Subject: New radio-controlled toy cat for next season

We sell toys to two large retail chains and renegotiate our prices with them every year. They want a remote control robot cat for children of three and over. Please design the cat for 60,000 a year. It is a low-priced toy, so cost weighs heavily, and assembly time counts as much as material.

It should look like a glossy pink cat standing on four legs, with a wheel at each foot. It drives forward and back, steers both ways, plays tunes, meows and lights up. A child should be able to turn the head at least 25 degrees each way, and turn the tail, and both should stay where they are put.

It runs indoors on hard floors and short-pile rugs, at 0.25 m/s or more, and should make a quarter turn in about a second. Children will lean on it, so 50 N on its back must break nothing. They will also push it along and hold its wheels while it is driving.

The cat must fit a space of 260 mm long, 225 wide and 280 high in our gift box, and weigh no more than 550 g.

It works with our existing 2.4 GHz nine-key handset. It also takes the rechargeable pack we already buy: a protected 14500 lithium-ion cell, 3.7 V and 500 mAh, 14.2 by 52 mm, on a lead with a latching two-pin JST SM plug. Our USB lead charges the pack through that plug. We want 45 minutes of mixed play from a charge. Handset and USB lead are not part of this job.

It must pass EN 71 and EN 62115, and the pack must not be reachable without a tool.

The maker is an ordinary toy factory with a tool room, presses, paint and printing lines and hand assembly. It buys from the usual electronics, wire, metalwork, rubber, foam and packaging suppliers.

The designer's answer:

**1. What the drive and structure must carry**

At the 550 g limit the cat weighs 5.4 N. I allow a quarter of that as drag on a rug, about 1.3 N, or 0.65 N at each of two driven wheels. With 46 mm wheels that is 0.65 × 23 = 15 mN·m per wheel.

The leaning child sets the structural case. With 50 N plus the weight resting on only two wheels, each carries 28 N.

**2. Steer with two motors**

One motor with a steering linkage needs pivoting feet and an actuator, all visible at the paws. Instead, each front wheel has its own motor, and the cat turns by running its sides at different speeds. The legs stay rigid.

I drive the front because the large head and the motors put an estimated 64% of the weight there.

Four equally soft tyres would hardly turn. At 550 g the front pair carries 3.45 N and the rear pair 1.94 N. After resisting the rear's sideways drag, the front tyres can turn the cat with √(3.45² − 1.94²) × 82.6 = 236 N·mm times the friction coefficient. The rear resists with 1.94 × 118.5 = 230 N·mm times the same coefficient. So the front tyres are soft TPE and the rear ones hard, slick HDPE of the same appearance.

**3. Fit the motor in a leg**

A flat 130 motor is cheap and common, but its can is 25.1 mm long. A leg about 26 mm wide with 1.8 mm walls has about 22 mm inside, so the motor cannot lie across it. It lies along the shin, with its 15.4 mm flats across the leg.

The drive must therefore turn a right angle. A single-start worm would give the whole reduction in one step, but it would lock when a child pushes the cat. I use an 8-tooth pinion on a 24-tooth crown gear, then 10:28 and 10:36 spur stages, all module 0.5. The total is 3 × 2.8 × 3.6 = 30.24.

- **Speed:** the motor runs free at 4,300 rpm behind its electronics, so the wheel turns at 142 rpm, or 0.34 m/s.
- **Torque:** stall gives 3.5 × 30.24 × 0.7 = 74 mN·m at the wheel, at an assumed 70% efficiency. The 15 mN·m load takes a fifth of that, leaving about 80% of free speed, 0.27 m/s.
- **Held cat:** a front tyre carrying 1.7 N slips at about 40 mN·m with a friction coefficient of 1, before the motor stalls.
- **Last mesh:** 74 / 9 = 8.2 N on a tooth 4 mm wide gives about 8.2 / (4 × 0.5 × 0.3) = 14 MPa. Pressed down and pushed against its drive, the cat can reach 0.65 A before the bridge opens: 3.5 × 0.65 / 0.53 × 30.24 / 0.7 = 185 mN·m, or 34 MPa. Acetal yields at about 65 MPa.

The gears run in a two-part ABS case, split through the motor's axis, so that motor, gears and axle are laid in from one side. The crown mesh is only 1.0 mm deep. A pad behind the crown, 0.05 mm from its back, stops it from backing out of mesh.

**4. Axles that take a leaning child**

The tyre's centre is 11.1 mm outside the outer bearing. On a 4 mm steel axle, 28 × 11.1 = 310 N·mm gives 49 MPa, low for a steel that yields at about 200 MPa even when soft. The wheel end steps down to 3.5 mm, so its knurl can pass through the 4.1 mm bearing.

The front axles run in the gear case. Each rear axle runs in an acetal block in the foot and a tube of the inner leg shell, and a pressed collar keeps it in.

**5. Hollow legs, torso and head**

Blow-moulded legs would be hollow in one piece, but could not carry accurate bosses and bearing seats. Each leg is two ABS shells with a seam that follows its outline, closed by three screws from the inner side.

Each leg enters the torso with a 16 mm square spigot, 9 mm deep, and one screw from inside. The square stops it from turning. A 6 mm hole through each front spigot passes the motor leads.

The torso splits lengthwise. All five screws enter from the right, so the left half can lie open as the tray for the electrical parts. Collar and pendant are relief on the halves, which saves pieces.

**6. Head and tail that stay put**

Detents would hold the head only at set angles. Instead, a horseshoe floor in the rear head shell turns under a cap on the torso. Two 2 mm foam pads, squeezed by about a third, provide friction, and lugs stop the head at 30° each way. No wire crosses the neck, because the eyes are printed.

The tail's flange squeezes a 1.5 mm O-ring into a 1.1 mm gap.

**7. Pack, charging and wiring**

A charging socket in the skin would be handier, but adds a part and a circuit. The supplied USB lead already fits the pack's plug, so the pack sits behind a belly door and its plug is drawn out to charge.

That door is opened at every charge, and a tapping screw would wear out its plastic hole. It gets an M2.5 screw, kept captive by a nylon washer, in a steel nut.

With both motors stalled and the sound at full, a full cell gives 2 × 0.61 + 0.5 + 0.06 = 1.8 A. That is within the 3 A switch and its 2 A plug, but over the main fuse's 1.5 A hold if it lasts. The pack's own limit isn't known yet; the buyer must give it. The controller opens a motor's bridge when a wheel is held or forced, and a resetting fuse backs it up.

Cell, switch and lamp each have their own connector series. The motors and speaker share one.

**8. Making it at 60,000 a year**

- **Shells, tail, gear cases, rims, domes, cell bay, door and speaker clamp:** injection-moulded ABS, with walls of mostly 1.8 to 2 mm on the outer shells and 0.6° draft on ribs and bosses.
- **Gears, rear bearing blocks and collars:** moulded acetal, for low friction. The crown, second and output gears are gated on the back, clear of the bearing ring.
- **Tyres:** moulded TPE in front, HDPE behind.
- **Chest lens:** clear moulded polycarbonate.
- **Axles:** cold headed from 4 mm wire, knurled and nickel plated.
- **Board:** two-layer FR4, 50 × 32 mm.
- **Bought:** motors with 8.5 mm shafts, pack, 27 mm speaker, slide switch, LED, gear pins, O-ring, foam pads, connectors, a cable tie, the door's screw, nut and washer, and 39 tapping screws in only two sizes.

**9. Assembly and service**

1. Press pinions on motors, and output gears or collars on axles.
2. Load and grease each gear case, then screw it shut.
3. Lay the drive, or block and axle, in the outer leg shell. Press on the rim with an anvil behind the axle's open inner end.
4. Fit tyre and dome, then close the leg.
5. Bond the tail halves and roll on the ring.
6. Screw two legs to each torso half.
7. Press the door's nut into the cell bay, as the closed torso shuts it in. Fit speaker, board, switch, lamp, cell bay and tail in the left half, and plug in the leads.
8. Close the torso, then close the head round the neck with four screws.
9. Fit the pack and door, pair and test.

For service, the pack comes out through the door. Torso, head, legs, gear cases and hub domes unscrew; the tail is bonded, and rims, pinions, output gears and collars are pressed on.

**10. Check against the brief**

| Target | Verdict |
|---|---|
| 260 × 225 × 280 mm | Met: about 230 × 200 × 250 over tail, domes and ears, and about 250 long with the tail's curl turned rearward |
| 550 g | Met by estimate: 475 g; weigh the first samples |
| 0.25 m/s | To be tested: 0.27 m/s on a rug by calculation at 3.7 V, but about 0.24 at 3.4 V; a last gear ratio below 3.6 would raise it |
| Quarter turn in about 1 s | To be tested: 0.4 s at free speed, before tyre drag |
| 45 minutes | To be tested: driving takes about 0.35 A, which leaves 0.3 A on average for sound; constant full sound would miss it, so the controller must limit it |
| 50 N on the back | To be tested: the axles carry it by calculation, but rims, bearings, legs and their roots are unproven |
| Pushed or held wheels | To be tested; depends on the controller's program |
| Head 25° each way | Met: 30° |
| Head and tail stay put | To be tested |
| Pack and USB lead | Met: the bay takes a cell up to 14.5 × 53 mm, and the pack's own plug comes out to the lead |
| Handset, tunes, meows and light | To be tested with the controller's program |
| Tool needed to reach the pack | Met: screwed door |
| EN 71, EN 62115 | To be tested |
| Low price, short assembly | Not costed or timed: needs quotes for moulds and parts, and a timed trial build |

Three weak spots stay open. The shallow crown mesh depends on a well-seated motor, so its depth must be measured on the first mouldings. Rigid legs can leave one wheel slightly off an uneven floor; if a front wheel loses its drive there, the front tyres must be softer. Charging needs a screwdriver every time; I must ask the buyer whether that will do, or whether to add a charging socket.

design.py (build123d, millimetres) builds the pieces and their assembly, and ends with product, the parts list, where each made piece names the folder of its shop programs. Its other words: bodies: what moves as one, the first standing still; joins: how the copies of a body hold; joints: a tree, each at 0 in the pose drawn; holds_by: the pair that keeps a setting, or hand, or load; stops: copies that meet at the end of a range; couples: gears, screws, belts and cables; rolls: how it runs on the floor; cables: drawn only; order: each copy with the way it comes from, and how far; show: about six seconds of the product at work; along: threaded on before the wire is fixed; yearly: how many are made in a year; spec: the ratings, loads, sizes and flows of such a product; turn: leaves its place by turning; drives: what moves each axis. Part 1 of 3:

FILE: design.py
"""Remote control robot cat: a rolling toy in moulded ABS shells, with a geared motor in each front leg.

The nine-key handset and the USB charging lead are articles of their own, and are left out.
"""
import math
from functools import cache

from build123d import *


# ================================================================ sizes
# The cat faces -x. Handed pieces are drawn for its right side (+y) and mirrored for its left.
SIDES = {"left": -1, "right": 1}
WALL, LEG_WALL, TAIL_WALL, CASE_WALL, CASE_FLANGE, DRAFT = 2.0, 1.8, 1.8, 1.1, 1.6, 0.6
LIP_FROM, LIP_H, PLAY = 1.05, 1.3, 0.1  # locating lip: depth under the skin, height
RELIEF = 0.6  # chest strip and muzzle
LEAD_IN = 0.6
ROOT_R, TIGHT_R = 0.5, 0.3  # inside radii: at the foot of ribs and bosses, and where another piece comes close; between walls it is half the wall
SHUT_LEAN = 3.5  # the edges of notches on which a mould's halves shut
# Tapping screws: diameter, length, head diameter, head height, pilot hole, floor under the head
SMALL, LARGE = (2.2, 6.5, 4.2, 1.8, 1.75, 1.3), (2.6, 10, 4.9, 2.15, 2.1, 2.0)
CASE_SCREW = (*SMALL[:5], CASE_FLANGE)
MACHINE, NUT_AF, NUT_H = (2.5, 8, 5, 2.1, None, 2.0), 5, 2  # ISO 7045 M2.5 and its ISO 4032 nut, for the door that is opened at every charge

# ---- wheels; heights are measured outward from a wheel's inner face
WHEEL_R, WHEEL_Y, AXLE_X = 23, 72.5, {"front": -60, "rear": 58.5}
TYRE_W, DOME_R, DOME_TOP = 19, 18.5, 27.5
RIM_R, RIM_H, RIM_WALL, RIM_FLANGE, BEAD_R, BEAD_H, HUB_TOP, RIM_LEAD, TYRE_STRETCH = 20, 14.5, 1.5, 1.2, 16.5, 2, 23.3, 5, 0.45
TYRE_PLAY = 0.15  # between a hard rear tyre and its rim, round it and at the flange
# The axle's wheel end is stepped down, so that its knurl (0.2 over the end's size) passes through the bearing
AXLE_D, AXLE_END_D, AXLE_FROM, AXLE_STEP, AXLE_TO, AXLE_POINT = 4, 3.5, 47, 76.8, 85, 0.3
AXLE_BORE, AXLE_GRIP, HUB_R = AXLE_D + PLAY, 0.04, 3.5  # bearings; how tight gear, collar and rim are on the knurls; their hubs

# ---- neck
NECK_TILT, NECK_R, NECK_TURN = 18, 19.5, 30
NECK = Plane((-53, 0, 148.5)).rotated((0, -NECK_TILT, 0))
COLLAR_TOP_R, COLLAR_R, COLLAR_H = 20.3, 30.5, 11
STEM_R, CAP_R, CAP_UNDER, CAP_TOP, SHOE_T = 11, 17, 3.25, 6.4, 1.9  # the head's horseshoe turns on the stem, under the cap
RAMP_W, RAMP_H = 1.5, 0.9  # round the cap's lower edge: it begins above the free pads and presses them down as the head slides on
STOP_X, STOP_Y, PAD_D, PAD_T, PAD_R, PAD_ANGLE = -6.8, 11.8, 4, 2, 13.9, 45  # the cap squeezes two foam pads by a third


def neck_row(r, height):
    """Front and back point (x, z, x, z) of a circle about the neck's axis."""
    front, back = (NECK.from_local_coords((u, 0, height)) for u in (-r, r))
    return front.X, front.Z, back.X, back.Z


# ---- skins are lofted from control rows, as a spline follows its control points; n = 2 is an ellipse, more is fuller
# Torso, from the collar round the chest to the rump: chest or belly x, z; back x, z; half width; n below, n above
TORSO = [(*neck_row(COLLAR_R - RELIEF, -COLLAR_H), COLLAR_R - RELIEF, 2, 2), (-81, 122, -19.5, 146.5, 31, 2.1, 2.1), (-84, 106, -17, 145.5, 33.5, 2.3, 2.2),
         (-76, 82, -14, 144.5, 35, 2.5, 2.2), (-53.5, 65, -10, 143, 35.5, 2.5, 2.2), (-24, 66.5, -4, 141.5, 33.5, 2.4, 2.2),
         (2, 72, 8, 139.5, 29.5, 2.2, 2.2), (22, 72.5, 22, 139, 28, 2.2, 2.2), (38, 71.5, 38, 138.5, 29, 2.2, 2.2),
         (58, 73, 58, 141, 32, 2.2, 2.3), (79.5, 81.5, 79.5, 134.5, 29.5, 2.1, 2.3), (86, 98, 86, 117.5, 12.5, 2, 2)]
# A swell raises or sinks an oval patch: centre across, centre z, half width, reach up, reach down, height, bluntness
FLANK_SWELLS = [(55, 114, 30, 27, 32, 7.5, 2.4), (13.5, 107, 12, 30, 30, 0.8, 2)]  # haunch, leaf panel
# Head, from the neck to the crown: face x, z; back x, z; half width; x of the widest line; n in front, n behind
HEAD = [*((*neck_row(NECK_R, h), NECK_R, NECK.from_local_coords((0, 0, h)).X, 2, 2) for h in (-6, 0, 5.5)),
        (-89, 148.5, -33, 167.5, 32, -56, 1.7, 2), (-109.5, 155.5, -29, 175.5, 44.5, -58.5, 2.1, 2), (-117, 172, -27, 183, 48, -64, 2.2, 2),
        (-117, 189, -27, 194, 47.5, -72, 2.2, 2.1), (-112.5, 205, -28, 205, 45, -73, 2.2, 2.1), (-103.5, 221, -36, 221, 38, -68, 2.2, 2.1),
        (-83, 238, -50, 238, 21, -64, 2.1, 2.1)]
FACE_SWELLS = [(0, 182, 37, 20, 29, 11.5, 3.2), (25, 203, 21, 22, 24, -3.5, 6)]  # snout, eye socket
EYE, NOSE = (22, 205.5, 21, 20, 1.8), (0, 188.4, 20.5, 12.5, 2.2, 0.055)  # centre y, z, width, height, how proud
DOME = [(1.1, -1.5), (1.05, -0.6), (0.98, 0.15), *((k / 8, (1 - (k / 8.2) ** 2) ** 0.55) for k in (7, 6, 5, 4, 3, 2, 1, 0.3))]  # share of the outline, share of the height
MUZZLE = [(0, 196.5), (11, 194.5), (19.5, 186), (19, 175.5), (10, 169.5), (0, 168)]  # half outline: y, z
WHISKERS, WHISKER_D = [(13.5, 186.5), (17, 184.5), (14, 182.5), (17.5, 180.5), (14, 178.5)], 1.4
# Creases of the face: a line of y, z and the share of the full depth, and a section of distances across the line and heights over the skin
SOCKET_LINE = [(11, 218, 0), (17, 219.5, 0.7), (27, 218, 1), (35, 213, 1), (40.5, 203, 1), (41.5, 192, 1), (39, 184.5, 0.9), (34.5, 181.5, 0.6), (29, 180.5, 0)]
SOCKET_SECTION = [(-1.5, 0.2), (0, -0.45), (1.5, -0.65), (3.5, -0.3), (5.5, 0.2), (2, 2.5)]
MOUTH_LINE, MOUTH_SECTION = [(0, 176.7), (2, 175.2), (4.5, 174)], [(-0.8, 0.25), (0, -0.4), (0.8, 0.25), (0, 1.5)]
# Ear, from inside the head to the tip: upper edge y, z; outer edge y, z; depth in front of the seam, behind it
EAR = [(9, 222, 40, 194, 5.4, 17), (12, 231, 50, 198, 5.4, 17), (21.5, 241.5, 51.5, 212, 5.4, 13.5), (36, 246.5, 53, 229, 5, 11), (48.5, 249.5, 54.5, 244, 3.6, 6)]
EAR_X, EAR_Z, EAR_LEAN = -73, 200, 15  # the plane of the ears' seam
DISH_RIM, DISH_FLOOR = [(50.5, 246), (47, 197), (10, 230.5)], [(44.5, 238), (40, 211), (25, 229)]
DISH = [(5.8, 0), (4.5, 0.2), (2.7, 0.55), (1.5, 1)]  # height over the seam, share of the way from rim to floor
HEAD_SEAM = [(130, -47), (165, -58.4), (185, -67)]  # z, x; above, it follows the ears
EAR_SCREW, CHEEK_SCREW = (-58.1, 42, 234), (-62, 40.5, 185.5)
# Leg, from the wheel round the foot to the root: inner y, z; outer y, z; front x, rear x; n inside, n outside
FOOT_Y, FOOT_R = WHEEL_Y - 1, 19.3


def foot_rows(x):
    return [(y, WHEEL_R - r - 0.3, y_top, WHEEL_R + FOOT_R - 0.3 + rise, x - r, x + r, 2, 2) for y, y_top, r, rise in ((FOOT_Y, FOOT_Y, FOOT_R, 0), (65, 68, FOOT_R + 0.5, 0.3))]


LEG = {"front": [*foot_rows(AXLE_X["front"]), (50, 2.8, 65, 43, -79, -36.6, 2.05, 2.05), (37.5, 11.1, 63, 45.5, -75, -31.8, 2.2, 2.2),
                 (36.5, 34.5, 63, 48.5, -67.5, -30.5, 2.6, 2.5), (36, 54, 62.5, 58, -68.5, -33, 2.6, 2.4), (35.5, 70, 61.5, 70, -73, -39.5, 2.6, 2.4), (35, 85, 60.5, 85, -69, -35.5, 2.4, 2.3),
                 (33.5, 101, 57.5, 101, -62.5, -29.5, 2.8, 2.3), (35.5, 114, 52.5, 114, -58.5, -30, 2.6, 2.2), (42, 120, 49, 120, -51.5, -38, 2, 2)],
       "rear": [*foot_rows(AXLE_X["rear"]), (51, 4, 64, 43, 39, 80, 2, 2), (36, 13.5, 62, 45, 42.5, 82.5, 2.1, 2.2),
                (34, 35.5, 62, 48, 46.5, 82.5, 2.3, 2.3), (34, 54.5, 62, 58, 40, 79.5, 2.3, 2.3), (34, 71, 60.5, 71, 33.5, 69.5, 2.3, 2.3), (33.5, 86, 58.5, 86, 36, 67.5, 2.3, 2.4),
                (31.5, 103, 56, 103, 38, 70.5, 2.8, 2.4), (32.5, 116, 50, 116, 40.5, 68.5, 2.6, 2.2), (38, 122, 45.5, 122, 48, 61, 2, 2)]}
# The seam of a leg follows its outline: z, y at 20 before the axle, y at 30 behind it
LEG_SEAM = {"front": [(-12, 68, 62), (2, 68, 61.5), (8, 68.5, 49), (15, 68, 44.5), (24, 67, 45.5), (34, 70, 47.5), (38, 62.5, 49.5), (43, 51, 50), (55, 48, 50.5), (80, 48, 47.5), (103, 45, 45), (135, 45, 45)],
            "rear": [(-12, 67, 66), (3, 67.5, 66), (10, 67, 58), (18, 66.5, 49), (25, 65.5, 46), (32, 66.5, 46.5), (36, 56.5, 48.5), (41, 45, 49.5), (55, 46.5, 49.5), (80, 47, 46.5), (108, 42, 42), (135, 42, 42)]}
LEG_SCREWS = {"front": [(-55, 47, 72.3), (-62, 56, 8.1),
                        (-46.5, 45.5, 93)],  # in the root face, behind the shoulder
              "rear": [(55, 47, 66), (56, 56, 14.5),
                       (54, 43.5, 95.2)]}  # behind the hip
# Shoulder and hip: centre of the round face, its radius, how far its top leans out, flare and length of the boss behind it
ROOT = {"front": ((-45, 39, 105), 15.5, 15, 24, 16), "rear": ((54, 36.3, 107), 14.5, 9, 22, 6)}
SHOULDER_ROUND = 2  # the rim of a shoulder's face
SPIGOT_W, SPIGOT_R, SPIGOT_L, ROOT_SCREW_DROP, WIRE_BORE, WIRE_RISE = 16, 10, 9, 3.9, 6, 3.1  # a square with round corners
# Tail: x, z, radius along its centre line
TAIL = [(84, 134, 6.6), (90.5, 145, 8), (83, 159.5, 8.3), (67, 161.5, 7.3), (59.5, 151.5, 6.3)]
TAIL_R, TAIL_RISE = 6.2, 46
TAIL_ROOT = Plane((77.7, 0, 128), x_dir=(0, 1, 0), z_dir=(math.cos(math.radians(TAIL_RISE)), 0, math.sin(math.radians(TAIL_RISE))))
TAIL_PIN_R, TAIL_SEAT, TAIL_FLANGE_R, TAIL_FLANGE_T, RING_CORD, RING_GAP = 5, 2.6, 7, 2.4, 1.5, 1.1

# ---- torso
LEAF_TOP, LEAF_BOTTOM, LEAF_FRONT, LEAF_REAR = (13, 136), (16.5, 78.5), (2.3, 108), (25, 108)
LEAF_GROOVE = [(-0.5, 0.35), (1.7, -0.95), (3, 0.35), (1.3, 2)]  # its section: distance inside the outline, height over the skin
BAND, BAND_Z = [(27.3, -0.3), (29, 0.75), (32.7, 0.75), (33.7, -0.3)], 105  # x, height over the skin
STRIP_W, STRIP_Z, STRIP_CENTRE, STRIP_PITCH = 7.6, (69, 98.5), (-48, 0, 105), 3.5
TORSO_SCREWS = [(-74.5, -2, 110), (-17, -2, 134), (-18, -14, 98), (32, -2, 83), (63, -2, 130)]
SPEAKER_HOLES_AT, SPEAKER_HOLE_D, SPEAKER_HOLE_PITCH, SPEAKER_HOLE_ROWS = (60.5, 87.8), 1.8, 2.8, (4, 5, 4)  # the holes behind the leg
SPEAKER_AT, SPEAKER_D, SPEAKER_H, CLAMP_R, CLAMP_REACH, CLAMP_ANGLE, CLAMP_T = (58, -17, 98), 27, 5, 8.5, 19.3, 28, 2
CUSHION_D, CUSHION_GAP = 8, 1.3  # the foam pad between magnet and clamp
BOARD_AT, BOARD_L, BOARD_W, BOARD_T, BOARD_R, BOARD_HOLE = (14, -13.6, 111), 50, 32, 1.6, 1.5, (21.5, 12.5)
BAY_X, BAY_W, BAY_TOP, BAY_WALL, BAY_PEGS, BAY_PEG_Z, BAY_PEG_D = (-38, 19.6), 22, 89.6, 1.6, (-30, 12), 85, 3
DOOR_X, DOOR_W, DOOR_SCREW, DOOR_TAB_W, DOOR_GAP = (-38.8, 27.5), 24, (23.4, 0, 76.8), 8, 0.15
WASHER_D, WASHER_T = 5.5, 0.5  # its bore grips the thread behind the door, so that the screw is captive
KEEPER_T, KEEPER_H, KEEPER_GAP = 1.2, 10, 0.4  # a rib of each torso half reaches over the door's nut, and takes the screwdriver's thrust
CELL_D, CELL_L, CELL_AT = 14.2, 52, (-37.7, -3.6, 81.9)  # the bay takes a protected 14500 cell up to 14.5 x 53
# The cell's latching JST SM pair lies between ribs beside it, and comes out of the bay on its leads to be parted
SM_AT, SM_PITCH, SM_W, SM_H, SM_SOCKET_L, SM_PLUG_L, SM_LATCH_H = (-9, 8, 79.5), 2.5, 5.6, 5, 15, 6, 2.6
LEAD_HOLE_X, LEAD_HOLE, TIE_W, TIE_T = -13, (1.6, 3), 2.5, 1  # the lead goes through the roof, where a cable tie takes the pull
SWITCH_AT, LEVER, LEVER_L = (-51.5, 0, 72.6), 3, 10
SWITCH_BODY, SWITCH_PITCH, SWITCH_TRAVEL = (6.6, 12.7, 6.4), 4.7, 2.4  # the standard miniature slide switch
LENS_Z, LENS_TILT, LENS_W, LENS_H, LENS_BACK = 92, 24, 10, 8, -4.6
# The pendant is relief of both torso halves. Half outlines (y, z) of its leaf, and of each facet, with its height and bevel
PENDANT_LEAF, PENDANT_LEAF_H = [(0, 119), (6.4, 114.7), (10, 112.2), (8, 108.5), (8.5, 107.2), (3.8, 100.7), (0, 98)], 0.8
PENDANT_FACETS = [([(0, 141.8), (2.6, 141.5), (2.1, 133), (0, 133)], 0.8, 0.5),  # strap
                  ([(0, 134.8), (2.8, 133.5), (3.6, 130), (2.6, 128.3), (0, 127.3)], 1.6, 0.7),  # three links
                  ([(0, 129.3), (2.8, 128.8), (4.2, 124.4), (2.5, 122.2), (0, 120.8)], 1.2, 0.7),
                  ([(0, 123.4), (2.4, 123), (3.6, 121.3), (3, 119.4), (0, 119)], 0.7, 0.5),
                  ([(0, 122.3), (6.8, 117), (6.1, 114), (4.2, 107.8), (0, 105.3)], 1.9, 0.9),  # shield
                  ([(0, 119.4), (4.6, 116.3), (2.9, 109.6), (0, 107.9)], 1.75, 0.4)]  # its panel stands proud, as a sunk one would not draw
GEM_Z, GEM_R, GEM_L, GEM_H = 113.7, 4, 11.5, 2.2  # a spheroid, sunk in the panel

# ---- drive: 8:24 crown, 10:28, 10:36, in all 30.24 to 1
MODULE, SHIFT, BACKLASH, ROOT_ROUND, PIN_D, PIN_L = 0.5, 0.3, 0.09, 0.12, 2, 14
MOTOR_TEETH, CROWN_TEETH, PINION_TEETH, SECOND_TEETH, OUTPUT_TEETH = 8, 24, 10, 28, 36
SECOND_ANGLE, CROWN_ANGLE, MOTOR_ANGLE = -20, 92, 95  # each as seen from the gear before it
CROWN_Y, SECOND_Y, OUTPUT_Y, HUB_END = (45, 46.2, 52.2), (49.7, 51.7, 56.9), (52.7, 56.7), 60  # faces of wheel and pinion
# The crown mesh is 1.0 deep; the motor's nose seat and a pad behind the crown let it open by 0.08, which leaves a contact ratio of 1.04 at the outer and 1.22 at the inner end
MOTOR_SHIFT, MOTOR_ROOT_R, MOTOR_TIP_R, CROWN_PLAY = 0.45, 1.5, 2.6, 0.05
CROWN_R, CROWN_FACE = 6.9, [(5.8, 1.6), (6.65, 1.65)]  # disc; at each end of a tooth: its radius, and how near its tip comes to the motor's axis
PINION_L, PINION_HUB_L, PINION_GRIP, PINION_GAP = 6, 3.2, 0.03, 0.6  # only the plain hub is tight on the shaft: 33 MPa
MOTOR_Y, MOTOR_RISE = 49, 13
# The stock flat 130 can, at its largest; its shaft is ordered to end just past the pinion, clear of the crown gear's small teeth
MOTOR_D, MOTOR_FLATS, MOTOR_L, MOTOR_NOSE_D, MOTOR_NOSE_L, END_BOSS_D, END_BOSS_L, SHAFT_D, SHAFT_L, TAG_PITCH = 20.4, 15.4, 25.1, 6.15, 1.6, 10, 2, 2, 8.5, 12.5
CASE_LUGS, CASE_BOSS_H = [(-9.7, -3.7), (9.7, -3.7), (-9.7, 28.8)], 6.9  # across and along the motor; the case is split through the motor's axis
END_PLAY, GEAR_ROOM, NOSE_R = 0.3, 0.65, 3.7
GATE_R, GATE_ROOM = {"crown": 3.5, "second": 3.3, "output": 4.7}, 0.7  # each gear's gate lies on its back, outside the ring that bears, with this room at least

# ---- connectors: pitch, socket length, width, height, pin diameter
# Cell, switch and lamp each have a series of their own, so that no lead fits a socket in its reach where it would do harm
SUPPLY, POWER, SIGNAL, LAMP = (2.5, 7.5, 3.8, 6, 0.95), (2.0, 5.9, 4.5, 6, 0.7), (1.25, 4.25, 3.2, 4.2, 0.45), (1.5, 4.5, 3.5, 4.5, 0.68)  # JST EH, JST PH, Molex PicoBlade, JST ZH
PLUG_GRIP = 0.03
SOCKETS = {"cell": (SUPPLY, -3.3, 12.3), "switch": (POWER, -16.5, 12.3), "left motor": (SIGNAL, -21, 6), "right motor": (SIGNAL, -21, 0.5),
           "lamp": (LAMP, -21, -5), "speaker": (SIGNAL, 21.3, 6)}


# ================================================================ lofted skins
def blend(rows, count, end=1.0):
    """count rows along the cubic spline that has the given rows as its control points."""
    spans, out = len(rows) - 3, []
    knots = [0, 0, 0, *range(spans + 1), spans, spans, spans]
    for i in range(count):
        t = spans * end * i / (count - 1)
        k = min(int(t), spans - 1)
        d = list(rows[k:k + 4])
        for r in (1, 2, 3):
            for j in range(3, r - 1, -1):
                f = (t - knots[k + j]) / (knots[k + j + 4 - r] - knots[k + j])
                d[j] = [a + f * (b - a) for a, b in zip(d[j - 1], d[j])]
        out.append(d[3])
    return out


def oval(count, n_plus, n_minus, start=0, crowd=0.0):
    """count points (u, v) round a unit superellipse, with its own fullness on each side of u = 0; crowd draws them toward u = 1."""
    for k in range(count):
        t = math.radians(start + 360 * k / count)
        t -= crowd * math.sin(t)
        c, s = math.cos(t), math.sin(t)
        n = n_plus if c > 0 else n_minus
        r = (abs(c) ** n + abs(s) ** n) ** (-1 / n)
        yield r * c, r * s


def between(a, b, u, mid=None):
    """a at u = 1, b at u = -1, and mid (halfway, if not given) at u = 0."""
    mid = (a + b) / 2 if mid is None else mid
    return mid + abs(u) * ((a if u > 0 else b) - mid)


def swell(swells, across, z):
    total = 0
    for centre, z0, half, up, down, height, blunt in swells:
        d = math.hypot((across - centre) / half, (z - z0) / (up if z > z0 else down))
        total += height * (1 - min(d, 1) ** blunt) ** 2
    return total


def flattened(ring):
    centre = sum(ring, Vector()) / len(ring)
    normal = sum(((a - centre).cross(b - centre) for a, b in zip(ring, ring[1:] + ring[:1])), Vector()).normalized()
    return [p - normal * (p - centre).dot(normal) for p in ring]


def sunk(grid, depth):
    """The rings of points, each point moved inward by depth, square to the skin."""
    normals = [[(grid[min(i + 1, len(grid) - 1)][k] - grid[max(i - 1, 0)][k]).cross(ring[(k + 1) % len(ring)] - ring[k - 1]).normalized()
                for k in range(len(ring))] for i, ring in enumerate(grid)]
    ring, normal = grid[len(grid) // 2], normals[len(grid) // 2]
    inward = depth * math.copysign(1, (ring[len(ring) // 2] - ring[0]).dot(normal[0]))
    return [[p + n * inward for p, n in zip(*pair)] for pair in zip(grid, normals)]


def lofted(grid, depth=0.0):
    """The smooth solid through rings of points, in six strips; with depth, the one that lies so far inside it."""
    grid, wires = sunk(grid, depth) if depth else grid, []
    for ring in (flattened(grid[0]), *grid[1:-1], flattened(grid[-1])):
        step, ring = len(ring) // 6, ring + ring
        way = lambda k: ((ring[k + 1] - ring[k - 1]) * 8 - (ring[k + 2] - ring[k - 2])) / 12
        wires.append(Wire([Edge.make_spline(ring[k:k + step + 1], [way(k), way(k + step) * 0.999], parameters=list(range(step + 1)), scale=False)
                           for k in range(0, 6 * step, step)]))
    return Solid.make_loft(wires)


@cache
def torso_grid():
    x, z, grid = (TORSO[-1][0] + TORSO[-1][2]) / 2, (TORSO[-1][1] + TORSO[-1][3]) / 2, []
    for xa, za, xb, zb, half, n_belly, n_back in blend([*TORSO, (x, z, x, z, 0, 2, 2)], 46, 0.996):
        ring = [(between(xa, xb, u), v, between(za, zb, u)) for u, v in oval(42, n_belly, n_back, 90)]
        grid.append([Vector(x, half * v + swell(FLANK_SWELLS, x, z) * math.sin(v * math.pi / 2) ** 3, z) for x, v, z in ring])
    return grid


@cache
def head_grid():
    x, z, grid = HEAD[-1][5], HEAD[-1][1], []
    for xa, za, xb, zb, half, xm, n_face, n_back in blend([*HEAD, (x, z, x, z, 0, x, 2, 2)], 52, 0.994):
        ring, zm = [], za + (zb - za) * (xm - xa) / (xb - xa)
        for u, v in oval(72, n_face, n_back, crowd=0.3):
            z = between(za, zb, u, zm)
            level = between(za, zb, u * abs(u), zm) - z  # each ring crosses the seam level, so that both shells draw
            p = Vector(between(xa, xb, u, xm), half * v, z) + NECK.z_dir * (level / NECK.z_dir.Z if grid else 0)
            ring.append(p - Vector(swell(FACE_SWELLS, abs(p.Y), p.Z) * math.sin(min(max(u, 0) * 2, 1) * math.pi / 2) ** 2, 0, 0))
        grid.append(ring)
    return grid


def ear_seam(z):
    return EAR_X + (z - EAR_Z) * math.tan(math.radians(EAR_LEAN))


@cache
def ear_skin(depth=0.0):
    """The right ear; with depth, the room in its rear half."""
    ya, za, yb, zb = EAR[-1][:4]
    grid = []
    for ya, za, yb, zb, front, back in blend([*EAR, (*((ya + yb) / 2, (za + zb) / 2) * 2, 0, 0)], 22, 0.98):
        half = math.hypot(yb - ya, zb - za) / 2
        if depth and half < depth + 3.5:
            break
        ring = [(u, v * (1 - 1.2 * depth / half)) for u, v in oval(36, 4, 1.9)]
        grid.append([Vector(ear_seam(z := between(za, zb, v)) - u * ((front if u > 0 else back) - depth), between(ya, yb, v), z) for u, v in ring])
    return lofted(grid)


@cache
def leg_grid(end):
    ya, z, yb, _, x0, x1 = LEG[end][-1][:6]
    x, y = (x0 + x1) / 2, (ya + yb) / 2
    return [[Vector(between(x1, x0, v), between(ya, yb, u), between(za, zb, u)) for u, v in oval(30, n_in, n_out)]
            for ya, za, yb, zb, x0, x1, n_in, n_out in blend([*LEG[end], (y, z, y, z, x, x, 2, 2)], 44, 0.993)]


@cache
def tail_line():
    """Centre, heading and radius along the tail."""
    rows = blend([*((p.X, p.Z, TAIL_R) for p in (TAIL_ROOT.origin, TAIL_ROOT.from_local_coords((0, 0, 3)))), *TAIL], 24)
    centres = [Vector(x, 0, z) for x, z, r in rows]
    ways = [TAIL_ROOT.z_dir, *((b - a).normalized() for a, b in zip(centres, centres[2:] + centres[-1:]))]
    return list(zip(centres, ways, (r for x, z, r in rows)))


@cache
def tail_skin(depth=0.0):
    centre, way, r = tail_line()[-1]
    line = [(c, w, r - depth) for c, w, r in tail_line()[3 if depth else 0:]]
    tip = [(centre + way * (r - depth) * math.sin(t), way, (r - depth) * math.cos(t)) for t in map(math.radians, (22, 44, 64, 80))]
    return lofted([[c + Vector(0, r * u, 0) + w.cross(Vector(0, r * v, 0)) for u, v in oval(18, 2, 2)] for c, w, r in line + tip])


@cache
def torso_skin(depth=0.0):
    return lofted(torso_grid(), depth)


@cache
def head_skin(depth=0.0):
    return lofted(head_grid(), depth)


@cache
def leg_skin(end, depth=0.0):
    """A leg, between its root face and the flat end of its foot."""
    skin = lofted(leg_grid(end), depth) - below(root_plane(end), depth + PLAY)
    return skin - block((-100, 100), (FOOT_Y - depth, 90), (-10, 60)) if depth else skin


# ================================================================ features that many pieces share
X, Y, Z = Vector(1, 0, 0), Vector(0, 1, 0), Vector(0, 0, 1)
SLOPE, SHUT_SLOPE = (math.tan(math.radians(angle)) for angle in (DRAFT, SHUT_LEAN))


def block(xs, ys, zs, plane=Plane.XY):
    return plane * Solid.make_box(xs[1] - xs[0], ys[1] - ys[0], zs[1] - zs[0], Plane((xs[0], ys[0], zs[0])))


def below(plane, height=0.0):
    return block((-150, 150), (-150, 150), (height - 150, height), plane)


def post(at, way, r, start, end, draft=1):
    """A round post or hole along way, of radius r at start; it widens toward end by draft times the usual draft."""
    plane = Plane(Vector(at) + way * start, z_dir=way * (end - start))
    length = abs(end - start)
    return Solid.make_cone(r, r + draft * SLOPE * length, length, plane) if draft else Solid.make_cylinder(r, length, plane)


def bore(at, way, r, start, end, draft=0, lead=0.3):
    """A hole with a lead-in at start."""
    mouth = Plane(Vector(at) + way * (start - math.copysign(0.05, end - start)), z_dir=way * (end - start))
    return post(at, way, r, start, end, draft) + Solid.make_cone(r + lead + 0.05, r - 0.1, lead + 0.15, mouth)


def rib(at, way, across, length, thickness, height, draft=1):
    """A drafted blade whose top is centred on at; it runs along across, and reaches height along way."""
    plane, grow = Plane(at, x_dir=across, z_dir=way), 2 * draft * SLOPE * height
    return Solid.make_loft([plane * Wire.make_rect(length, thickness), plane.offset(height) * Wire.make_rect(length + grow, thickness + grow)], ruled=True)


def spun(profile, plane=Plane.XY):
    """The solid of a profile (r, z) about a plane's normal."""
    return plane * Solid.revolve(Face(Wire.make_polygon([(r, 0, z) for r, z in profile])), 360, Axis.Z)


def edges_at(shape, plane, height=0.0):
    """The edges that lie flat at a height over a plane."""
    return shape.edges().filter_by(lambda edge: all(abs(plane.to_local_coords(edge @ t).Z - height) < 0.01 for t in (0, 0.5, 1)))


def inside_corners(builder):
    """The edges at which two faces meet in a sharp hollow."""
    solid, normals = builder.part.solid(), {}
    for face in solid.faces():
        for edge in face.edges():
            normals.setdefault(edge, []).append(face.normal_at(edge @ 0.5))
    return [edge for edge, (a, *b) in normals.items() if b and a.get_angle(b[0]) > 30 and solid.is_inside(edge @ 0.5 + (a - b[0]) * 0.02)]


def mirrored(shape):
    return shape.mirror(Plane.XZ)


def both(*shapes):
    return [*shapes, *map(mirrored, shapes)]


def handed(shape, side):
    return shape if side == "right" else mirrored(shape)


def boss_r(screw):
    return screw[0] * 1.05


def well_r(screw):
    return screw[2] / 2 + 0.3


def screw_seat(at, way, screw):
    """Where the screw of a joint lies: the boss ends at at, and way points to the head."""
    return Plane(Vector(at) + way * screw[5], z_dir=way).location


def boss(at, way, screw, reach=45):
    return post(at, way, boss_r(screw), 0, -reach)


def pilot(at, way, screw, depth):
    return bore(at, way, screw[4] / 2, 0, -depth, -1)


def well(at, way, screw, sleeve=1.2):
    """The tube that takes a screw's head down to its boss; its sleeve centres the boss."""
    return post(at, way, well_r(screw) + 1.05, -sleeve, 60)


def well_holes(at, way, screw):
    return [post(at, way, well_r(screw), screw[5], 60), post(at, way, screw[0] / 2 + 0.15, -1, screw[5] + 1, 0), post(at, way, boss_r(screw) + PLAY, 0, -1.5, 12)]


def first_hit(skin, start, way):
    """Where a line first meets a skin, and the skin's normal there."""
    return min((found for found in skin.find_intersection_points(Axis(start, way)) if (found[0] - start).dot(way) > 0), key=lambda found: (found[0] - start).length)


def hit(skin, start, way):
    return first_hit(skin, start, way)[0]


def cored(at, way, screw, skin):
    """A boss's pilot hole, down to the level of the wall."""
    rim = Plane(at, z_dir=way)
    depth = min((hit(skin, p, -way) - p).length for p in (rim.from_local_coords((u * screw[4] / 2, v * screw[4] / 2, 0)) for u, v in oval(6, 2, 2)))
    return pilot(at, way, screw, round(depth - 0.2, 1))


def silhouette(half, smooth=False):
    """A prism along x through a half outline (y, z) and its mirror image."""
    points = [(-150, y, z) for y, z in half] + [(-150, -y, z) for y, z in half[-2:0:-1]]
    return Solid.extrude(Face(Wire([Edge.make_spline(points, periodic=True)]) if smooth else Wire.make_polygon(points)), X * 85)


def ellipse_bar(plane, width, height, start, end):
    return Solid.extrude(Face(Wire([Edge.make_ellipse(width / 2, height / 2, plane.offset(start))])), plane.z_dir * (end - start))


# ================================================================ head
def head_front(shift=0.0):
    """All that lies in front of the head's seam."""
    seam = [*HEAD_SEAM, *((z, ear_seam(z)) for z in (196, 270))]
    outline = [*((x + shift, -80, z) for z, x in seam), (-170, -80, seam[-1][0]), (-170, -80, seam[0][0])]
    return Solid.extrude(Face(Wire.make_polygon(outline)), Y * 160)


def head_screws():
    return [((x, s * y, z), screw) for (x, y, z), screw in ((EAR_SCREW, SMALL), (CHEEK_SCREW, LARGE)) for s in (-1, 1)]


def ear_dish():
    wires = []
    for height, share in DISH:
        corners = [Vector(a) + (Vector(b) - Vector(a)) * share for a, b in zip(DISH_RIM, DISH_FLOOR)]
        face = Face(Wire.make_polygon([(ear_seam(z) - height, y, z) for y, z, _ in corners]))
        wires.append(face.fillet_2d(3.2 - 2.2 * share, face.vertices()).outer_wire())
    return Solid.make_loft(wires)


def face_dome(y, z, width, height, proud, corner=0.0):
    """An eyeball or the nose: a low dome that follows the face; corner makes its oval a triangle that points down."""
    outline = [Vector(0, width * u, height * v) * (0.5 + corner * (3 * v - 4 * v ** 3)) for u, v in oval(18, 2, 2)]
    return lofted([[hit(head_skin(), Vector(-150, y, z) + p * share, X) - X * proud * rise for p in outline] for share, rise in DOME])


def crease(line, section):
    """The solid that cuts a crease along a line of the face; where its share of the depth is 0, it runs out."""
    spots = [(*first_hit(head_skin(), Vector(-150, y, z), X), share) for y, z, share in line]
    rise, wires = 0.15 - min(height for _, height in section), []
    for k, (point, normal, share) in enumerate(spots):
        sideways = normal.cross(spots[min(k + 1, len(spots) - 1)][0] - spots[max(k - 1, 0)][0]).normalized()
        skin = [first_hit(head_skin(), point + sideways * d + normal * 4, -normal)[0] for d, _ in section]
        *floor, top = (p + normal * (height + rise * (1 - share)) for p, (_, height) in zip(skin, section))
        wires.append(Wire([Edge.make_spline(floor, parameters=[d for d, _ in section[:-1]]), Edge.make_line(floor[-1], top), Edge.make_line(top, floor[0])]))
    return Solid.make_loft(wires)


def mouth():
    """A shallow groove in the muzzle, like a V upside down."""
    line = [*((-y, z) for y, z in MOUTH_LINE[:0:-1]), *MOUTH_LINE]
    return Solid.make_loft([Wire.make_polygon([hit(head_skin(), Vector(-150, y, z - d), X) - X * (RELIEF + height) for d, height in MOUTH_SECTION]) for y, z in line], ruled=True)


def shoe_slot(more=0.0):
    r = STEM_R + 2 * PLAY + more
    return post(NECK.origin, NECK.z_dir, r, -1, SHOE_T + 0.5, 0)


@cache
def make_face_shell():
    with BuildPart() as shell:
        add(head_skin())
        add(both(crease(blend(SOCKET_LINE, 15), SOCKET_SECTION)), mode=Mode.SUBTRACT)
        # eyes, muzzle and nose stand a little proud of the face
        add(head_skin().moved(Pos(X=-RELIEF)) & silhouette(MUZZLE, True))
        add(mouth(), mode=Mode.SUBTRACT)
        add([*both(face_dome(*EYE)), face_dome(*NOSE)])
        add([post(hit(head_skin(), Vector(-150, s * y, z), X), X, WHISKER_D / 2, -3, 0.15, 0) for y, z in WHISKERS for s in (-1, 1)], mode=Mode.SUBTRACT)
        add(both(ear_skin() - ear_dish()))
        add(head_front(), mode=Mode.INTERSECT)
        add((head_skin(LIP_FROM) & head_front(LIP_H)) - head_front(-1) - below(NECK, 7))
        add(head_skin(WALL), mode=Mode.SUBTRACT)
        # tongue that bears on the front of the neck's stem; it flares, to spread the thrust of the stops along the rim
        tip = Plane(NECK.from_local_coords((-STEM_R - 2 * PLAY, 0, 1.25)) - Z * 3, x_dir=Y, z_dir=-X)
        add(Solid.make_loft([tip * Wire.make_rect(4, 6), tip.offset(9) * Wire.make_rect(27, 6.2)], ruled=True) & head_skin(LIP_FROM + 0.3))
        add(below(NECK, PLAY / 2), mode=Mode.SUBTRACT)
        for at, screw in head_screws():
            if screw == SMALL:
                add(boss(at, X, screw, at[0] - ear_seam(at[2]) + 0.75))
                add(pilot(at, X, screw, screw[1] - screw[5] + 0.7), mode=Mode.SUBTRACT)
            else:
                web = rib((-69, at[1] + math.copysign(5, at[1]), at[2]), -X, Y, 8, 2.6, 40)
                add((boss(at, X, screw) + web) & head_skin(LIP_FROM + 0.3))
                add(pilot(at, X, screw, 20), mode=Mode.SUBTRACT)
    return shell.part


@cache
def make_rear_head_shell():
    with BuildPart() as shell:
        add([head_skin(), *both(ear_skin())])
        add([head_front(), below(NECK, PLAY / 2)], mode=Mode.SUBTRACT)
        add((head_skin(LIP_FROM - PLAY) & head_front(LIP_H + 2 * PLAY)) - below(NECK, 6.7), mode=Mode.SUBTRACT)
        add(head_skin(WALL) - below(NECK, SHOE_T), mode=Mode.SUBTRACT)  # leaves the horseshoe as a floor
        fillet([edge for edge in edges_at(shell.part, NECK, SHOE_T) if edge.geom_type != GeomType.LINE], WALL / 2)
        add([*both(ear_skin(LEG_WALL)), shoe_slot()], mode=Mode.SUBTRACT)
        ear, cheek = well(EAR_SCREW, X, SMALL) & ear_skin(RELIEF), well(CHEEK_SCREW, X, LARGE) & head_skin(LIP_FROM + 0.3)
        add(both(ear, cheek))
        fillet(shell.edges(Select.NEW), ROOT_R)
        add([hole for at, screw in head_screws() for hole in well_holes(at, X, screw)], mode=Mode.SUBTRACT)
    return shell.part


# ================================================================ torso
def root_plane(end):
    """The round face of a shoulder or hip; its normal points out of the torso."""
    at, _, lean, _, _ = ROOT[end]
    return Plane(at, x_dir=X, z_dir=Y.rotate(Axis.X, -lean))


def root_boss(end, depth=0.0):
    _, r, _, flare, length = ROOT[end]
    slope = math.tan(math.radians(flare))
    r, length = r - depth * math.hypot(1, slope), length + 2 * depth
    cone = spun([(0, -depth), (r + depth * slope, -depth), (r + length * slope, -length), (0, -length)], root_plane(end))
    rim = cone.edges().filter_by(GeomType.CIRCLE).sort_by(SortBy.RADIUS)[0]
    radius = WALL / 2 if depth == WALL else SHOULDER_ROUND if end == "front" and not depth else 0
    return cone.fillet(radius, [rim]) if radius else cone


def root_floor(end):
    """Where a leg's spigot meets the floor of its socket."""
    return root_plane(end).origin - Y * SPIGOT_L


def root_screw(end):
    return root_floor(end) - Z * ROOT_SCREW_DROP


def wire_bore():
    return post(root_floor("front") + Z * WIRE_RISE, Y, WIRE_BORE / 2, -3, 3, 0)


def keyed(end, more, start):
    """The square spigot of a leg, from start outward; more makes it the socket."""
    at, width, stop = root_floor(end), SPIGOT_W + 2 * more, SPIGOT_L + 8
    return post(at, Y, SPIGOT_R + more, start, stop) & rib(at + Y * start, Y, X, width, width, stop - start)


def leg_spigot(end):
    spigot = keyed(end, 0, 0) & below(root_plane(end), 1)
    return spigot.solid().chamfer(LEAD_IN, None, spigot.faces().sort_by(Axis.Y)[0].edges())


def leg_socket(end):
    """The hole for a leg's spigot, with a lead-in round its mouth."""
    face, hole = root_plane(end), keyed(end, PLAY, 0)
    disc = post(face.origin, face.z_dir, SPIGOT_R + 3, -2, PLAY, 0)
    ring = (disc - hole).solid()
    edges = ring.faces().sort_by(Axis(face.origin, face.z_dir))[-1].inner_wires()[0].edges()
    return hole.solid().fillet(ROOT_R, hole.faces().sort_by(Axis.Y)[0].edges()) + (disc - ring.chamfer(LEAD_IN + PLAY, None, edges))


def ceiling(plane, length, height):
    """A beam across the torso above a height on the plane's normal; it grows to both sides, as draft for the cores."""
    centre, along = plane.offset(height + 5).origin, Y.cross(plane.z_dir)

    def waisted(across, half, depth):
        outline = [centre - depth * 50 + (Y * y + across * (half + 1.5 * SLOPE * abs(y))) * s for s in (-1, 1) for y in (-40, 0, 40)]
        return Solid.extrude(Face(Wire.make_polygon(outline)), depth * 100)

    return waisted(plane.z_dir, 5, along) & waisted(along, length / 2, plane.z_dir)


@cache
def torso_body(depth=0.0):
    """Skin, shoulders and hips; with depth, the room inside."""
    hip = root_plane("rear")
    body = torso_skin(depth) - both(post(hip.origin, hip.z_dir, 22, -depth - PLAY, 10, 0))
    if depth:
        body -= ceiling(NECK, 72, -COLLAR_H - depth - 0.2)
    return body + both(*(root_boss(end, depth) for end in ROOT))


@cache
def collar():
    """The head rests on its top, which falls a little to each side, as draft."""
    cone = spun([(0, -COLLAR_H - 0.8), (COLLAR_R - 2, -COLLAR_H - 0.8), (COLLAR_R, -COLLAR_H - 0.1), (COLLAR_R - 0.3, 1.5 - COLLAR_H), (COLLAR_TOP_R - 0.5, 0.5), (0, 0.5)], NECK)
    return cone - ceiling(NECK, 72, 0)


def neck_post():
    """The stem and the cap that the head turns on."""
    under, edge = CAP_UNDER - 0.1, CAP_UNDER + 0.1
    stem = spun([(0, -1), (STEM_R, -1), (STEM_R, under), (CAP_R - RAMP_W, edge), (CAP_R, edge + RAMP_H), (CAP_R, CAP_TOP - 1), (CAP_R - 0.5, CAP_TOP - 0.6), (0, CAP_TOP)], NECK)
    return stem.fillet(WALL / 2 - PLAY, edges_at(stem, NECK, under))


def neck_room(depth):
    """What lies so far inside collar, stem and cap."""
    r = COLLAR_R - 1.1 - depth
    skirt, collar_top, stem_top = (r, 1.1 - COLLAR_H), (COLLAR_TOP_R - depth / 4, -depth - 0.5), (STEM_R - depth, CAP_TOP - depth - 0.3)
    room = spun([(0, -COLLAR_H - 4), (r, -COLLAR_H - 4), skirt, collar_top, (STEM_R - depth, -depth - 0.1), stem_top, (0, CAP_TOP - depth)], NECK)
    return room.fillet(WALL / 2, [edge for _, height in (skirt, collar_top, stem_top) for edge in edges_at(room, NECK, height)])


def off_skin(start, way, height):
    """The point that stands so high above the torso, where a line meets it."""
    point, normal = first_hit(torso_skin(), start, way)
    return point + normal * height


def leaf_groove(deeper=0.0):
    """The V groove round the leaf on the right flank."""
    (xt, zt), (xb, zb), faces = LEAF_TOP, LEAF_BOTTOM, []
    for (x, z), way in ((LEAF_FRONT, 1), (LEAF_REAR, -1)):
        edges = []
        for inset, height in LEAF_GROOVE:
            arc = Edge.make_three_point_arc((xt, 60, zt - 1.8 * inset), (x + way * inset, 60, z), (xb, 60, zb + 1.8 * inset))
            edges.append(Edge.make_spline([off_skin(arc @ (k / 10), -Y, height - deeper) for k in range(11)]))
        faces += [Face.make_surface_from_curves(a, b) for a, b in zip(edges, edges[1:] + edges[:1])]
    return Solid(Shell(faces)).fix()


def waist_band():
    rays = [Vector(0, u, v) for u, v in oval(26, 2, 2)]
    rings = [[off_skin(Vector(x, 0, BAND_Z) + ray * 60, -ray, 0) + ray * height for ray in rays] for x, height in BAND]
    return Solid.make_loft([Wire([Edge.make_spline(ring, periodic=True)]) for ring in rings], ruled=True)


@cache
def chest(z):
    return hit(torso_skin(), Vector(-150, 0, z), X)


def pendant_facet(outline, height, bevel):
    """The right half of a bevelled facet, on the plane that meets chest or collar at its top, its bottom and its widest corner."""
    top, bottom, widest = outline[0], outline[-1], max(outline)
    a, b, c = (hit(collar() if z > TORSO[0][1] else torso_skin(), Vector(-150, y, z), X) for y, z in (top, bottom, widest))
    normal, middle = (b - a).cross(c - a), (top[1] + bottom[1]) / 2

    def ring(inset, rise):
        points = [Vector(0, y * (1 - inset / widest[0]), middle + (z - middle) * (1 - inset / (top[1] - middle))) for y, z in outline]
        return Wire.make_polygon([p + X * ((a - p).dot(normal) / normal.X - rise) for p in points])

    return Solid.make_loft([ring(0, -1.5), ring(0, height - bevel), ring(bevel, height)], ruled=True)


def pendant():
    with BuildPart() as gem:
        with BuildSketch(Plane.XZ):
            Ellipse(GEM_R, GEM_L / 2)
            Rectangle(GEM_L, 2 * GEM_L, align=(Align.MIN, Align.CENTER), mode=Mode.INTERSECT)
        revolve(axis=Axis.Z)
    leaf = torso_skin().moved(Pos(X=-PENDANT_LEAF_H)) & silhouette(PENDANT_LEAF)
    return [leaf, *both(*(pendant_facet(*facet) for facet in PENDANT_FACETS)), gem.part.moved(Pos(chest(GEM_Z) + X * (GEM_R - GEM_H)))]


def lens_plane():
    return Plane(chest(LENS_Z), x_dir=Y, z_dir=(-X).rotate(Axis.Y, -LENS_TILT))

def door_outline(more=0.0):
    """The door is longest at the seam: its ends lean toward both torso halves."""
    half = DOOR_W / 2 + more
    face = Face(Wire.make_polygon([(x + way * (more - SHUT_SLOPE * abs(y)), way * y, 60) for x, way in zip(DOOR_X, (-1, 1)) for y in (-half, 0, half)]))
    return Solid.extrude(face.fillet_2d(1.5 + more, [corner for corner in face.vertices() if abs(corner.Y) > 1]), Z * 19)


def seam_openings(more=0.0):
    """Door, switch slot, lens and tail: each is half a notch in each torso half."""
    x, _, z = SWITCH_AT
    a, b = LEVER / 2 + 0.2 + more, (LEVER + SWITCH_TRAVEL) / 2 + 0.4 + more
    return [door_outline(more), block((x - a, x + a), (-b, b), (z - 8, z + 0.5)),
            ellipse_bar(lens_plane(), LENS_W + PLAY + 2 * more, LENS_H + PLAY + 2 * more, -3.5, 2),
            spun([(0, -4), (TAIL_PIN_R + 0.2 + more, -4), (TAIL_PIN_R + 0.2 + more, -PLAY - more), (TAIL_R + 0.3 + more, -PLAY - more), (TAIL_R + 1.2 + more, 3), (0, 3)], TAIL_ROOT)]


@cache
def torso_outside():
    """Both halves as one solid, with all that shows."""
    with BuildPart() as hull:
        add(torso_body())
        add([collar(), neck_post()])
        add(both(block((STOP_X - 1.5, STOP_X), (5, STOP_Y), (-0.6, CAP_UNDER + 0.4), NECK)))
        # waist band and chest strip
        grooves = [block((-50, -20), (-STRIP_W, STRIP_W), (-0.25, 0.25), Plane(STRIP_CENTRE).rotated((0, -STRIP_PITCH * k, 0))) for k in (4, 5, *range(10, 22))]
        add([waist_band(), torso_skin(-RELIEF) & (block((-95, SWITCH_AT[0] - 4), (-STRIP_W / 2, STRIP_W / 2), STRIP_Z) - grooves)])
        add(both(leaf_groove()), mode=Mode.SUBTRACT)
        for relief in pendant():
            add(relief)
    return hull.part


@cache
def torso_room():
    # a ramp on each side of the seam leads the tail's ring under its seat
    ramp = Face(Wire.make_polygon([(y, -TAIL_FLANGE_R, h - TAIL_SEAT) for y, h in ((-2, -PLAY), (2, -PLAY), (0, LEAD_IN))]))
    return torso_body(WALL) - ceiling(TAIL_ROOT, 2 * TAIL_FLANGE_R + 3, -TAIL_SEAT) + [neck_room(WALL), TAIL_ROOT * Solid.extrude(ramp, Y * 2 * TAIL_FLANGE_R)]


@cache
def torso_lip(depth, y0, y1):
    return (torso_skin(depth) & block((-100, 100), (y0, y1), (50, 160))) - post(NECK.origin, NECK.z_dir, 36, -COLLAR_H - 3 - depth, 0, 0) \
        - post(TAIL_ROOT.origin, TAIL_ROOT.z_dir, 10 + depth, -8, 5, 0)


def torso_half(side, bosses, fittings=()):
    """One hollow half, with the sockets, switch rails, nut keeper, lens stop and bay posts that both have, and its own bosses and fittings."""
    (x, _, z), (w, length, h) = SWITCH_AT, SWITCH_BODY
    stop = rib(lens_plane().from_local_coords((2.6, 0, LENS_BACK - 0.85)), Y, lens_plane().y_dir, 6, 1.5, 25)
    rails = [rib((x + s * (w / 2 + 0.4), LIP_H + 0.3, z - 0.7), Y, Z, 2 * h + 4, 2, 30) for s in (-1, 1)]
    keeper = rib(nut_seat() + Vector(0, MACHINE[0] / 2 + KEEPER_GAP, NUT_H + KEEPER_GAP + KEEPER_H / 2), Y, Z, KEEPER_H, KEEPER_T, 30)
    posts = [post((u, BAY_W / 2 + BAY_WALL + 0.3, BAY_PEG_Z), Y, BAY_PEG_D / 2 + 1.3, 0, 25) for u in BAY_PEGS]
    sockets = [keyed(end, 1.8, -LARGE[5]) & below(root_plane(end), -1) for end in ROOT]
    mouth = Plane((x, LIP_H + 0.25, z + h / 2), x_dir=X, z_dir=Y)
    switch_lead = Solid.make_loft([mouth * Wire.make_rect(w + 2 * LEAD_IN, h + 2 * LEAD_IN), mouth.offset(2 * LEAD_IN) * Wire.make_rect(w, h)], ruled=True)
    holes = [*map(leg_socket, ROOT), *(post(root_screw(end), Y, LARGE[0] / 2 + 0.15, -3, 1, 0) for end in ROOT), wire_bore(),
             rib((x, length / 2 + PLAY, z + h / 2), -Y, X, w + PLAY, h + PLAY / 2, length / 2 + 2), switch_lead,
             *(cored((u, BAY_W / 2 + BAY_WALL + 0.3, BAY_PEG_Z), -Y, (0, 0, 0, 0, BAY_PEG_D + 2 * PLAY), torso_skin(WALL)) for u in BAY_PEGS)]
    with BuildPart() as half:
        add(torso_outside() & handed(block((-100, 100), (0, 60), (50, 170)), side))
        add(torso_room(), mode=Mode.SUBTRACT)
        if side == "left":
            add(torso_lip(LIP_FROM, -1, LIP_H) - torso_skin(WALL + 0.03))
        else:
            add(torso_lip(LIP_FROM - PLAY, -1, LIP_H + 2 * PLAY), mode=Mode.SUBTRACT)
        add([f & torso_body(LIP_FROM + 0.3) for f in (*(handed(f, side) for f in posts), *bosses)])
        fillet(half.edges(Select.NEW), ROOT_R)
        add([handed(f, side) for f in sockets])
        fillet([edge for edge in half.edges(Select.NEW) if edge.center().X < 0], ROOT_R)  # in the hip the wall's own round comes up to the socket
        add([handed(f, side) & torso_body(LIP_FROM + 0.3) for f in (*rails, keeper)])
        fillet([edge for edge in half.edges(Select.NEW) if abs(edge.center().Y) > 2 * LIP_H], ROOT_R)
        add([f & torso_body(LIP_FROM + 0.3) for f in (handed(stop, side), *fittings)])
        add([*(handed(f, side) for f in holes), *seam_openings()], mode=Mode.SUBTRACT)
    return half.part


def board_plane():
    return Plane(BOARD_AT, x_dir=X, z_dir=Y)


def board_corners(diagonal):
    return [board_plane().from_local_coords((s * BOARD_HOLE[0], diagonal * s * BOARD_HOLE[1], 0)) for s in (-1, 1)]


def clamp_plane():
    return Plane(Vector(SPEAKER_AT) + Y * (SPEAKER_H + CUSHION_GAP), x_dir=X.rotate(Axis.Y, -CLAMP_ANGLE), z_dir=Y)


def clamp_ends():
    return [clamp_plane().from_local_coords((s * CLAMP_REACH, 0, 0)) for s in (-1, 1)]


@cache
def make_torso_left():
    bosses = [*((at, LARGE) for at in (*TORSO_SCREWS, *clamp_ends())), *((at, SMALL) for at in (*board_corners(1), *board_corners(-1)))]
    seat = post(SPEAKER_AT, Y, SPEAKER_D / 2 + 1.3, 2, -30, 2) - post(SPEAKER_AT, Y, SPEAKER_D / 2 - 0.6, 3, -30, -2) - post(SPEAKER_AT, Y, SPEAKER_D / 2 + PLAY, 0, 3, 2)
    outlet = Vector(SPEAKER_HOLES_AT[0], SPEAKER_AT[1], SPEAKER_HOLES_AT[1])
    seat -= rib(outlet + Y * 3, -Y, outlet - SPEAKER_AT, 14, 15, 30, -1)  # open over the sound holes
    half = torso_half("left", [boss(at, Y, screw) for at, screw in bosses], [seat])
    with BuildPart() as left:
        add(half)
        add([cored(at, Y, screw, torso_skin(WALL)) for at, screw in bosses], mode=Mode.SUBTRACT)
        with BuildSketch(Plane((SPEAKER_HOLES_AT[0], -10, SPEAKER_HOLES_AT[1]), x_dir=X, z_dir=-Y)):
            for row, count in enumerate(SPEAKER_HOLE_ROWS, -1):
                with Locations((0, row * SPEAKER_HOLE_PITCH * math.sin(math.pi / 3))), GridLocations(SPEAKER_HOLE_PITCH, 1, count, 1):
                    Circle(SPEAKER_HOLE_D / 2)
        extrude(amount=28, mode=Mode.SUBTRACT)
    return left.part


@cache
def make_torso_right():
    half = torso_half("right", [well(at, Y, LARGE) for at in TORSO_SCREWS])
    with BuildPart() as right:
        add(half)
        add([hole for at in TORSO_SCREWS for hole in well_holes(at, Y, LARGE)], mode=Mode.SUBTRACT)
    return right.part


@cache
def make_chest_lens():
    with BuildPart() as lens:
        with BuildSketch(Plane.XY.offset(LENS_BACK)):
            Ellipse(LENS_W / 2 + 1.2, LENS_H / 2 + 1.2)
        extrude(amount=1.7)
        with BuildSketch(Plane.XY.offset(LENS_BACK + 1.7)):
            Ellipse(LENS_W / 2, LENS_H / 2)
        extrude(amount=-LENS_BACK - 0.3, taper=DRAFT)
        fillet(lens.edges().sort_by(Axis.Z)[-1], 0.7)
        with BuildSketch(Plane.XY.offset(1.4)):
            Ellipse(LENS_W / 2 - 1.8, LENS_H / 2 - 1.8)
        extrude(amount=-0.4, mode=Mode.SUBTRACT)
        add(bore((0, 0, LENS_BACK), Z, 1.54, 0, 4.3), mode=Mode.SUBTRACT)  # takes a 3 mm LED
    return lens.part


def bay_box(more, draft_below):
    """The bay's room, grown by more; above its pegs it narrows upward."""
    at, size = Vector(sum(BAY_X) / 2, 0, BAY_PEG_Z), (BAY_X[1] - BAY_X[0] + 2 * more, BAY_W + 2 * more)
    box = rib(at, Z, X, *size, BAY_TOP - BAY_PEG_Z + more, -1) + rib(at, -Z, X, *size, 22, draft_below)
    return box.solid().fillet(BAY_WALL / 2 + more, [edge for edge in box.edges() if edge.center().Z > BAY_TOP - 1 or abs((edge % 0.5).Z) > 0.9])


def nut_seat():
    return Vector(DOOR_SCREW) + Z * (WASHER_T + WALL)


def nut_pocket():
    """It holds the nut's flats, and is open at the top, where the torso's keepers shut the nut in."""
    hexagon = lambda across_flats, z: Wire.make_polygon([nut_seat() + Z * z + Y.rotate(Axis.Z, 60 * k) * across_flats / math.sqrt(3) for k in range(6)])
    return Solid.make_loft([hexagon(NUT_AF - 0.08, 0), hexagon(NUT_AF - 0.08 + 2 * SLOPE * 13, 13)], ruled=True)


def keeper_notch(more=0.0):
    """Passes the keepers through the wall of the nut's pocket."""
    return rib(nut_seat() + Z * (NUT_H - more), Z, Y, NUT_AF + 4, KEEPER_T + 2 * LEAD_IN + 2 * more, KEEPER_H, SHUT_SLOPE / SLOPE)


def lead_hole(more=0.0):
    return rib((LEAD_HOLE_X, SM_AT[1], BAY_TOP + BAY_WALL + more), -Z, X, LEAD_HOLE[0] + 2 * more, LEAD_HOLE[1] + 2 * more, BAY_WALL + 1)


@cache
def make_cell_bay():
    (x, y, z), (u, v, w), seat = CELL_AT, SM_AT, Vector(DOOR_SCREW) + Z * WASHER_T
    with BuildPart() as bay:
        add(bay_box(BAY_WALL, -1))
        add(post(seat, Z, NUT_AF / 2 + 1.5, BAY_PEG_Z - seat.Z, 0, -1))
        add(post(seat, Z, 4.4, 0, -10, 0), mode=Mode.SUBTRACT)
        add(bay_box(0, 1), mode=Mode.SUBTRACT)
        # ribs beside the cell and at its end
        add([rib((x + 29.5, y + CELL_D / 2 + 0.8, w - 1), Z, X, 45, 1.1, BAY_TOP - w + 1.5), rib((x + CELL_L + 1.7, y - 2, z + 3.5), Z, Y, 6, 1.1, 4.7)])
        # a stepped rib at each end of the plug pair keeps it from rattling
        for end, way in ((u, -1), (u + SM_SOCKET_L + SM_PLUG_L, 1)):
            for shift, foot in ((-0.5, w + SM_H / 2 + 2 * PLAY), (0.8, w + SM_H / 2 - 1.2)):
                add(rib((end + way * shift, v, foot), Z, Y, SM_W + 1.6, 1.7 if shift < 0 else 1.1, BAY_TOP - foot + 0.5))
        fillet([edge for edge in inside_corners(bay) if edge.center().Z > w + SM_H / 2 + ROOT_R and edge.center().X < BAY_X[1]], ROOT_R)  # all that lie above the plug pair
        add(both(*(post((peg, 0, BAY_PEG_Z), Y, BAY_PEG_D / 2, (BAY_W + BAY_WALL) / 2, BAY_W / 2 + 5.5, 0) for peg in BAY_PEGS)))
        add(torso_skin(WALL + PLAY), mode=Mode.INTERSECT)
        add([nut_pocket(), keeper_notch(), bore(seat, Z, MACHINE[0] / 2 + 0.15, 0, WALL + 1), lead_hole(),
             block((BAY_X[0] - 3, BAY_X[0] + 1), (-DOOR_TAB_W / 2 - 0.4, DOOR_TAB_W / 2 + 0.4), (60, 72.5))], mode=Mode.SUBTRACT)
    return bay.part


def door_tab_z():
    return hit(torso_skin(WALL), Vector(DOOR_X[0] - 2, DOOR_TAB_W / 2, 50), Z).Z + 0.15


@cache
def make_cell_door():
    x, y, z = CELL_AT
    with BuildPart() as door:
        add(torso_skin() & door_outline(-DOOR_GAP))
        add(torso_skin(WALL), mode=Mode.SUBTRACT)
        cradles = [rib((x + u, y, z - CELL_D / 2 - PLAY), -Z, Y, 9, 1.1, 10) for u in (12, 30)]
        cradles += [rib(Vector(SM_AT) + Vector(u, -0.5, -SM_H / 2 - 2 * PLAY), -Z, Y, 4, 1.1, 8) for u in (3, SM_SOCKET_L + 2)]
        add([f & torso_skin(LIP_FROM) for f in (*cradles, post(DOOR_SCREW, -Z, well_r(MACHINE) + 1, 0, 10))])
        # the tab hooks over the belly wall
        add([block((DOOR_X[0] + 3 * DOOR_GAP, DOOR_X[0] + 2.5), (-DOOR_TAB_W / 2, DOOR_TAB_W / 2), (door_tab_z() - 1, door_tab_z() + 1.4)),
             block((DOOR_X[0] - 2, DOOR_X[0] + 1), (-DOOR_TAB_W / 2, DOOR_TAB_W / 2), (door_tab_z(), door_tab_z() + 1.4))])
        add(well_holes(DOOR_SCREW, -Z, MACHINE)[:2], mode=Mode.SUBTRACT)
    return door.part


@cache
def make_speaker_clamp():
    with BuildPart() as clamp:
        with BuildSketch():
            SlotCenterToCenter(2 * CLAMP_REACH, 7)
            Circle(CLAMP_R)
            with GridLocations(2 * CLAMP_REACH, 1, 2, 1):
                Circle(LARGE[0] / 2 + 0.15, mode=Mode.SUBTRACT)
        extrude(amount=CLAMP_T)
    return clamp.part


# ================================================================ tail
def tail_spigot():
    under = -TAIL_SEAT - RING_GAP
    end = under - TAIL_FLANGE_T
    return spun([(0, 0.5), (TAIL_PIN_R, 0.5), (TAIL_PIN_R, under), (TAIL_FLANGE_R, under), (TAIL_FLANGE_R, end + 0.5), (TAIL_FLANGE_R - 0.5, end + 0.1), (1.5, end - 0.2), (0, end - 0.2)], TAIL_ROOT)


def tail_room(depth):
    return tail_skin(depth) + post(TAIL_ROOT.origin, TAIL_ROOT.z_dir, TAIL_PIN_R - depth, depth - TAIL_SEAT - RING_GAP - TAIL_FLANGE_T, 6, 0)


@cache
def make_tail(side):
    pins = [tail_line()[k][0] for k in (8, 20)]
    with BuildPart() as half:
        add([tail_skin(), tail_spigot()])
        add(tail_room(TAIL_WALL), mode=Mode.SUBTRACT)
        add(handed(block((40, 110), (0, 20), (110, 180)), side), mode=Mode.INTERSECT)
        if side == "left":
            add([post(at, Y, 0.85, 2.5, -10) & tail_skin(0.7) for at in pins])
        else:
            add([post(at, Y, 1.85, 0.2, 10) & tail_skin(0.7) for at in pins])
            add([bore(at, Y, 0.95, 0.2, 5.5, -1, 0.15) for at in pins], mode=Mode.SUBTRACT)
    return half.part
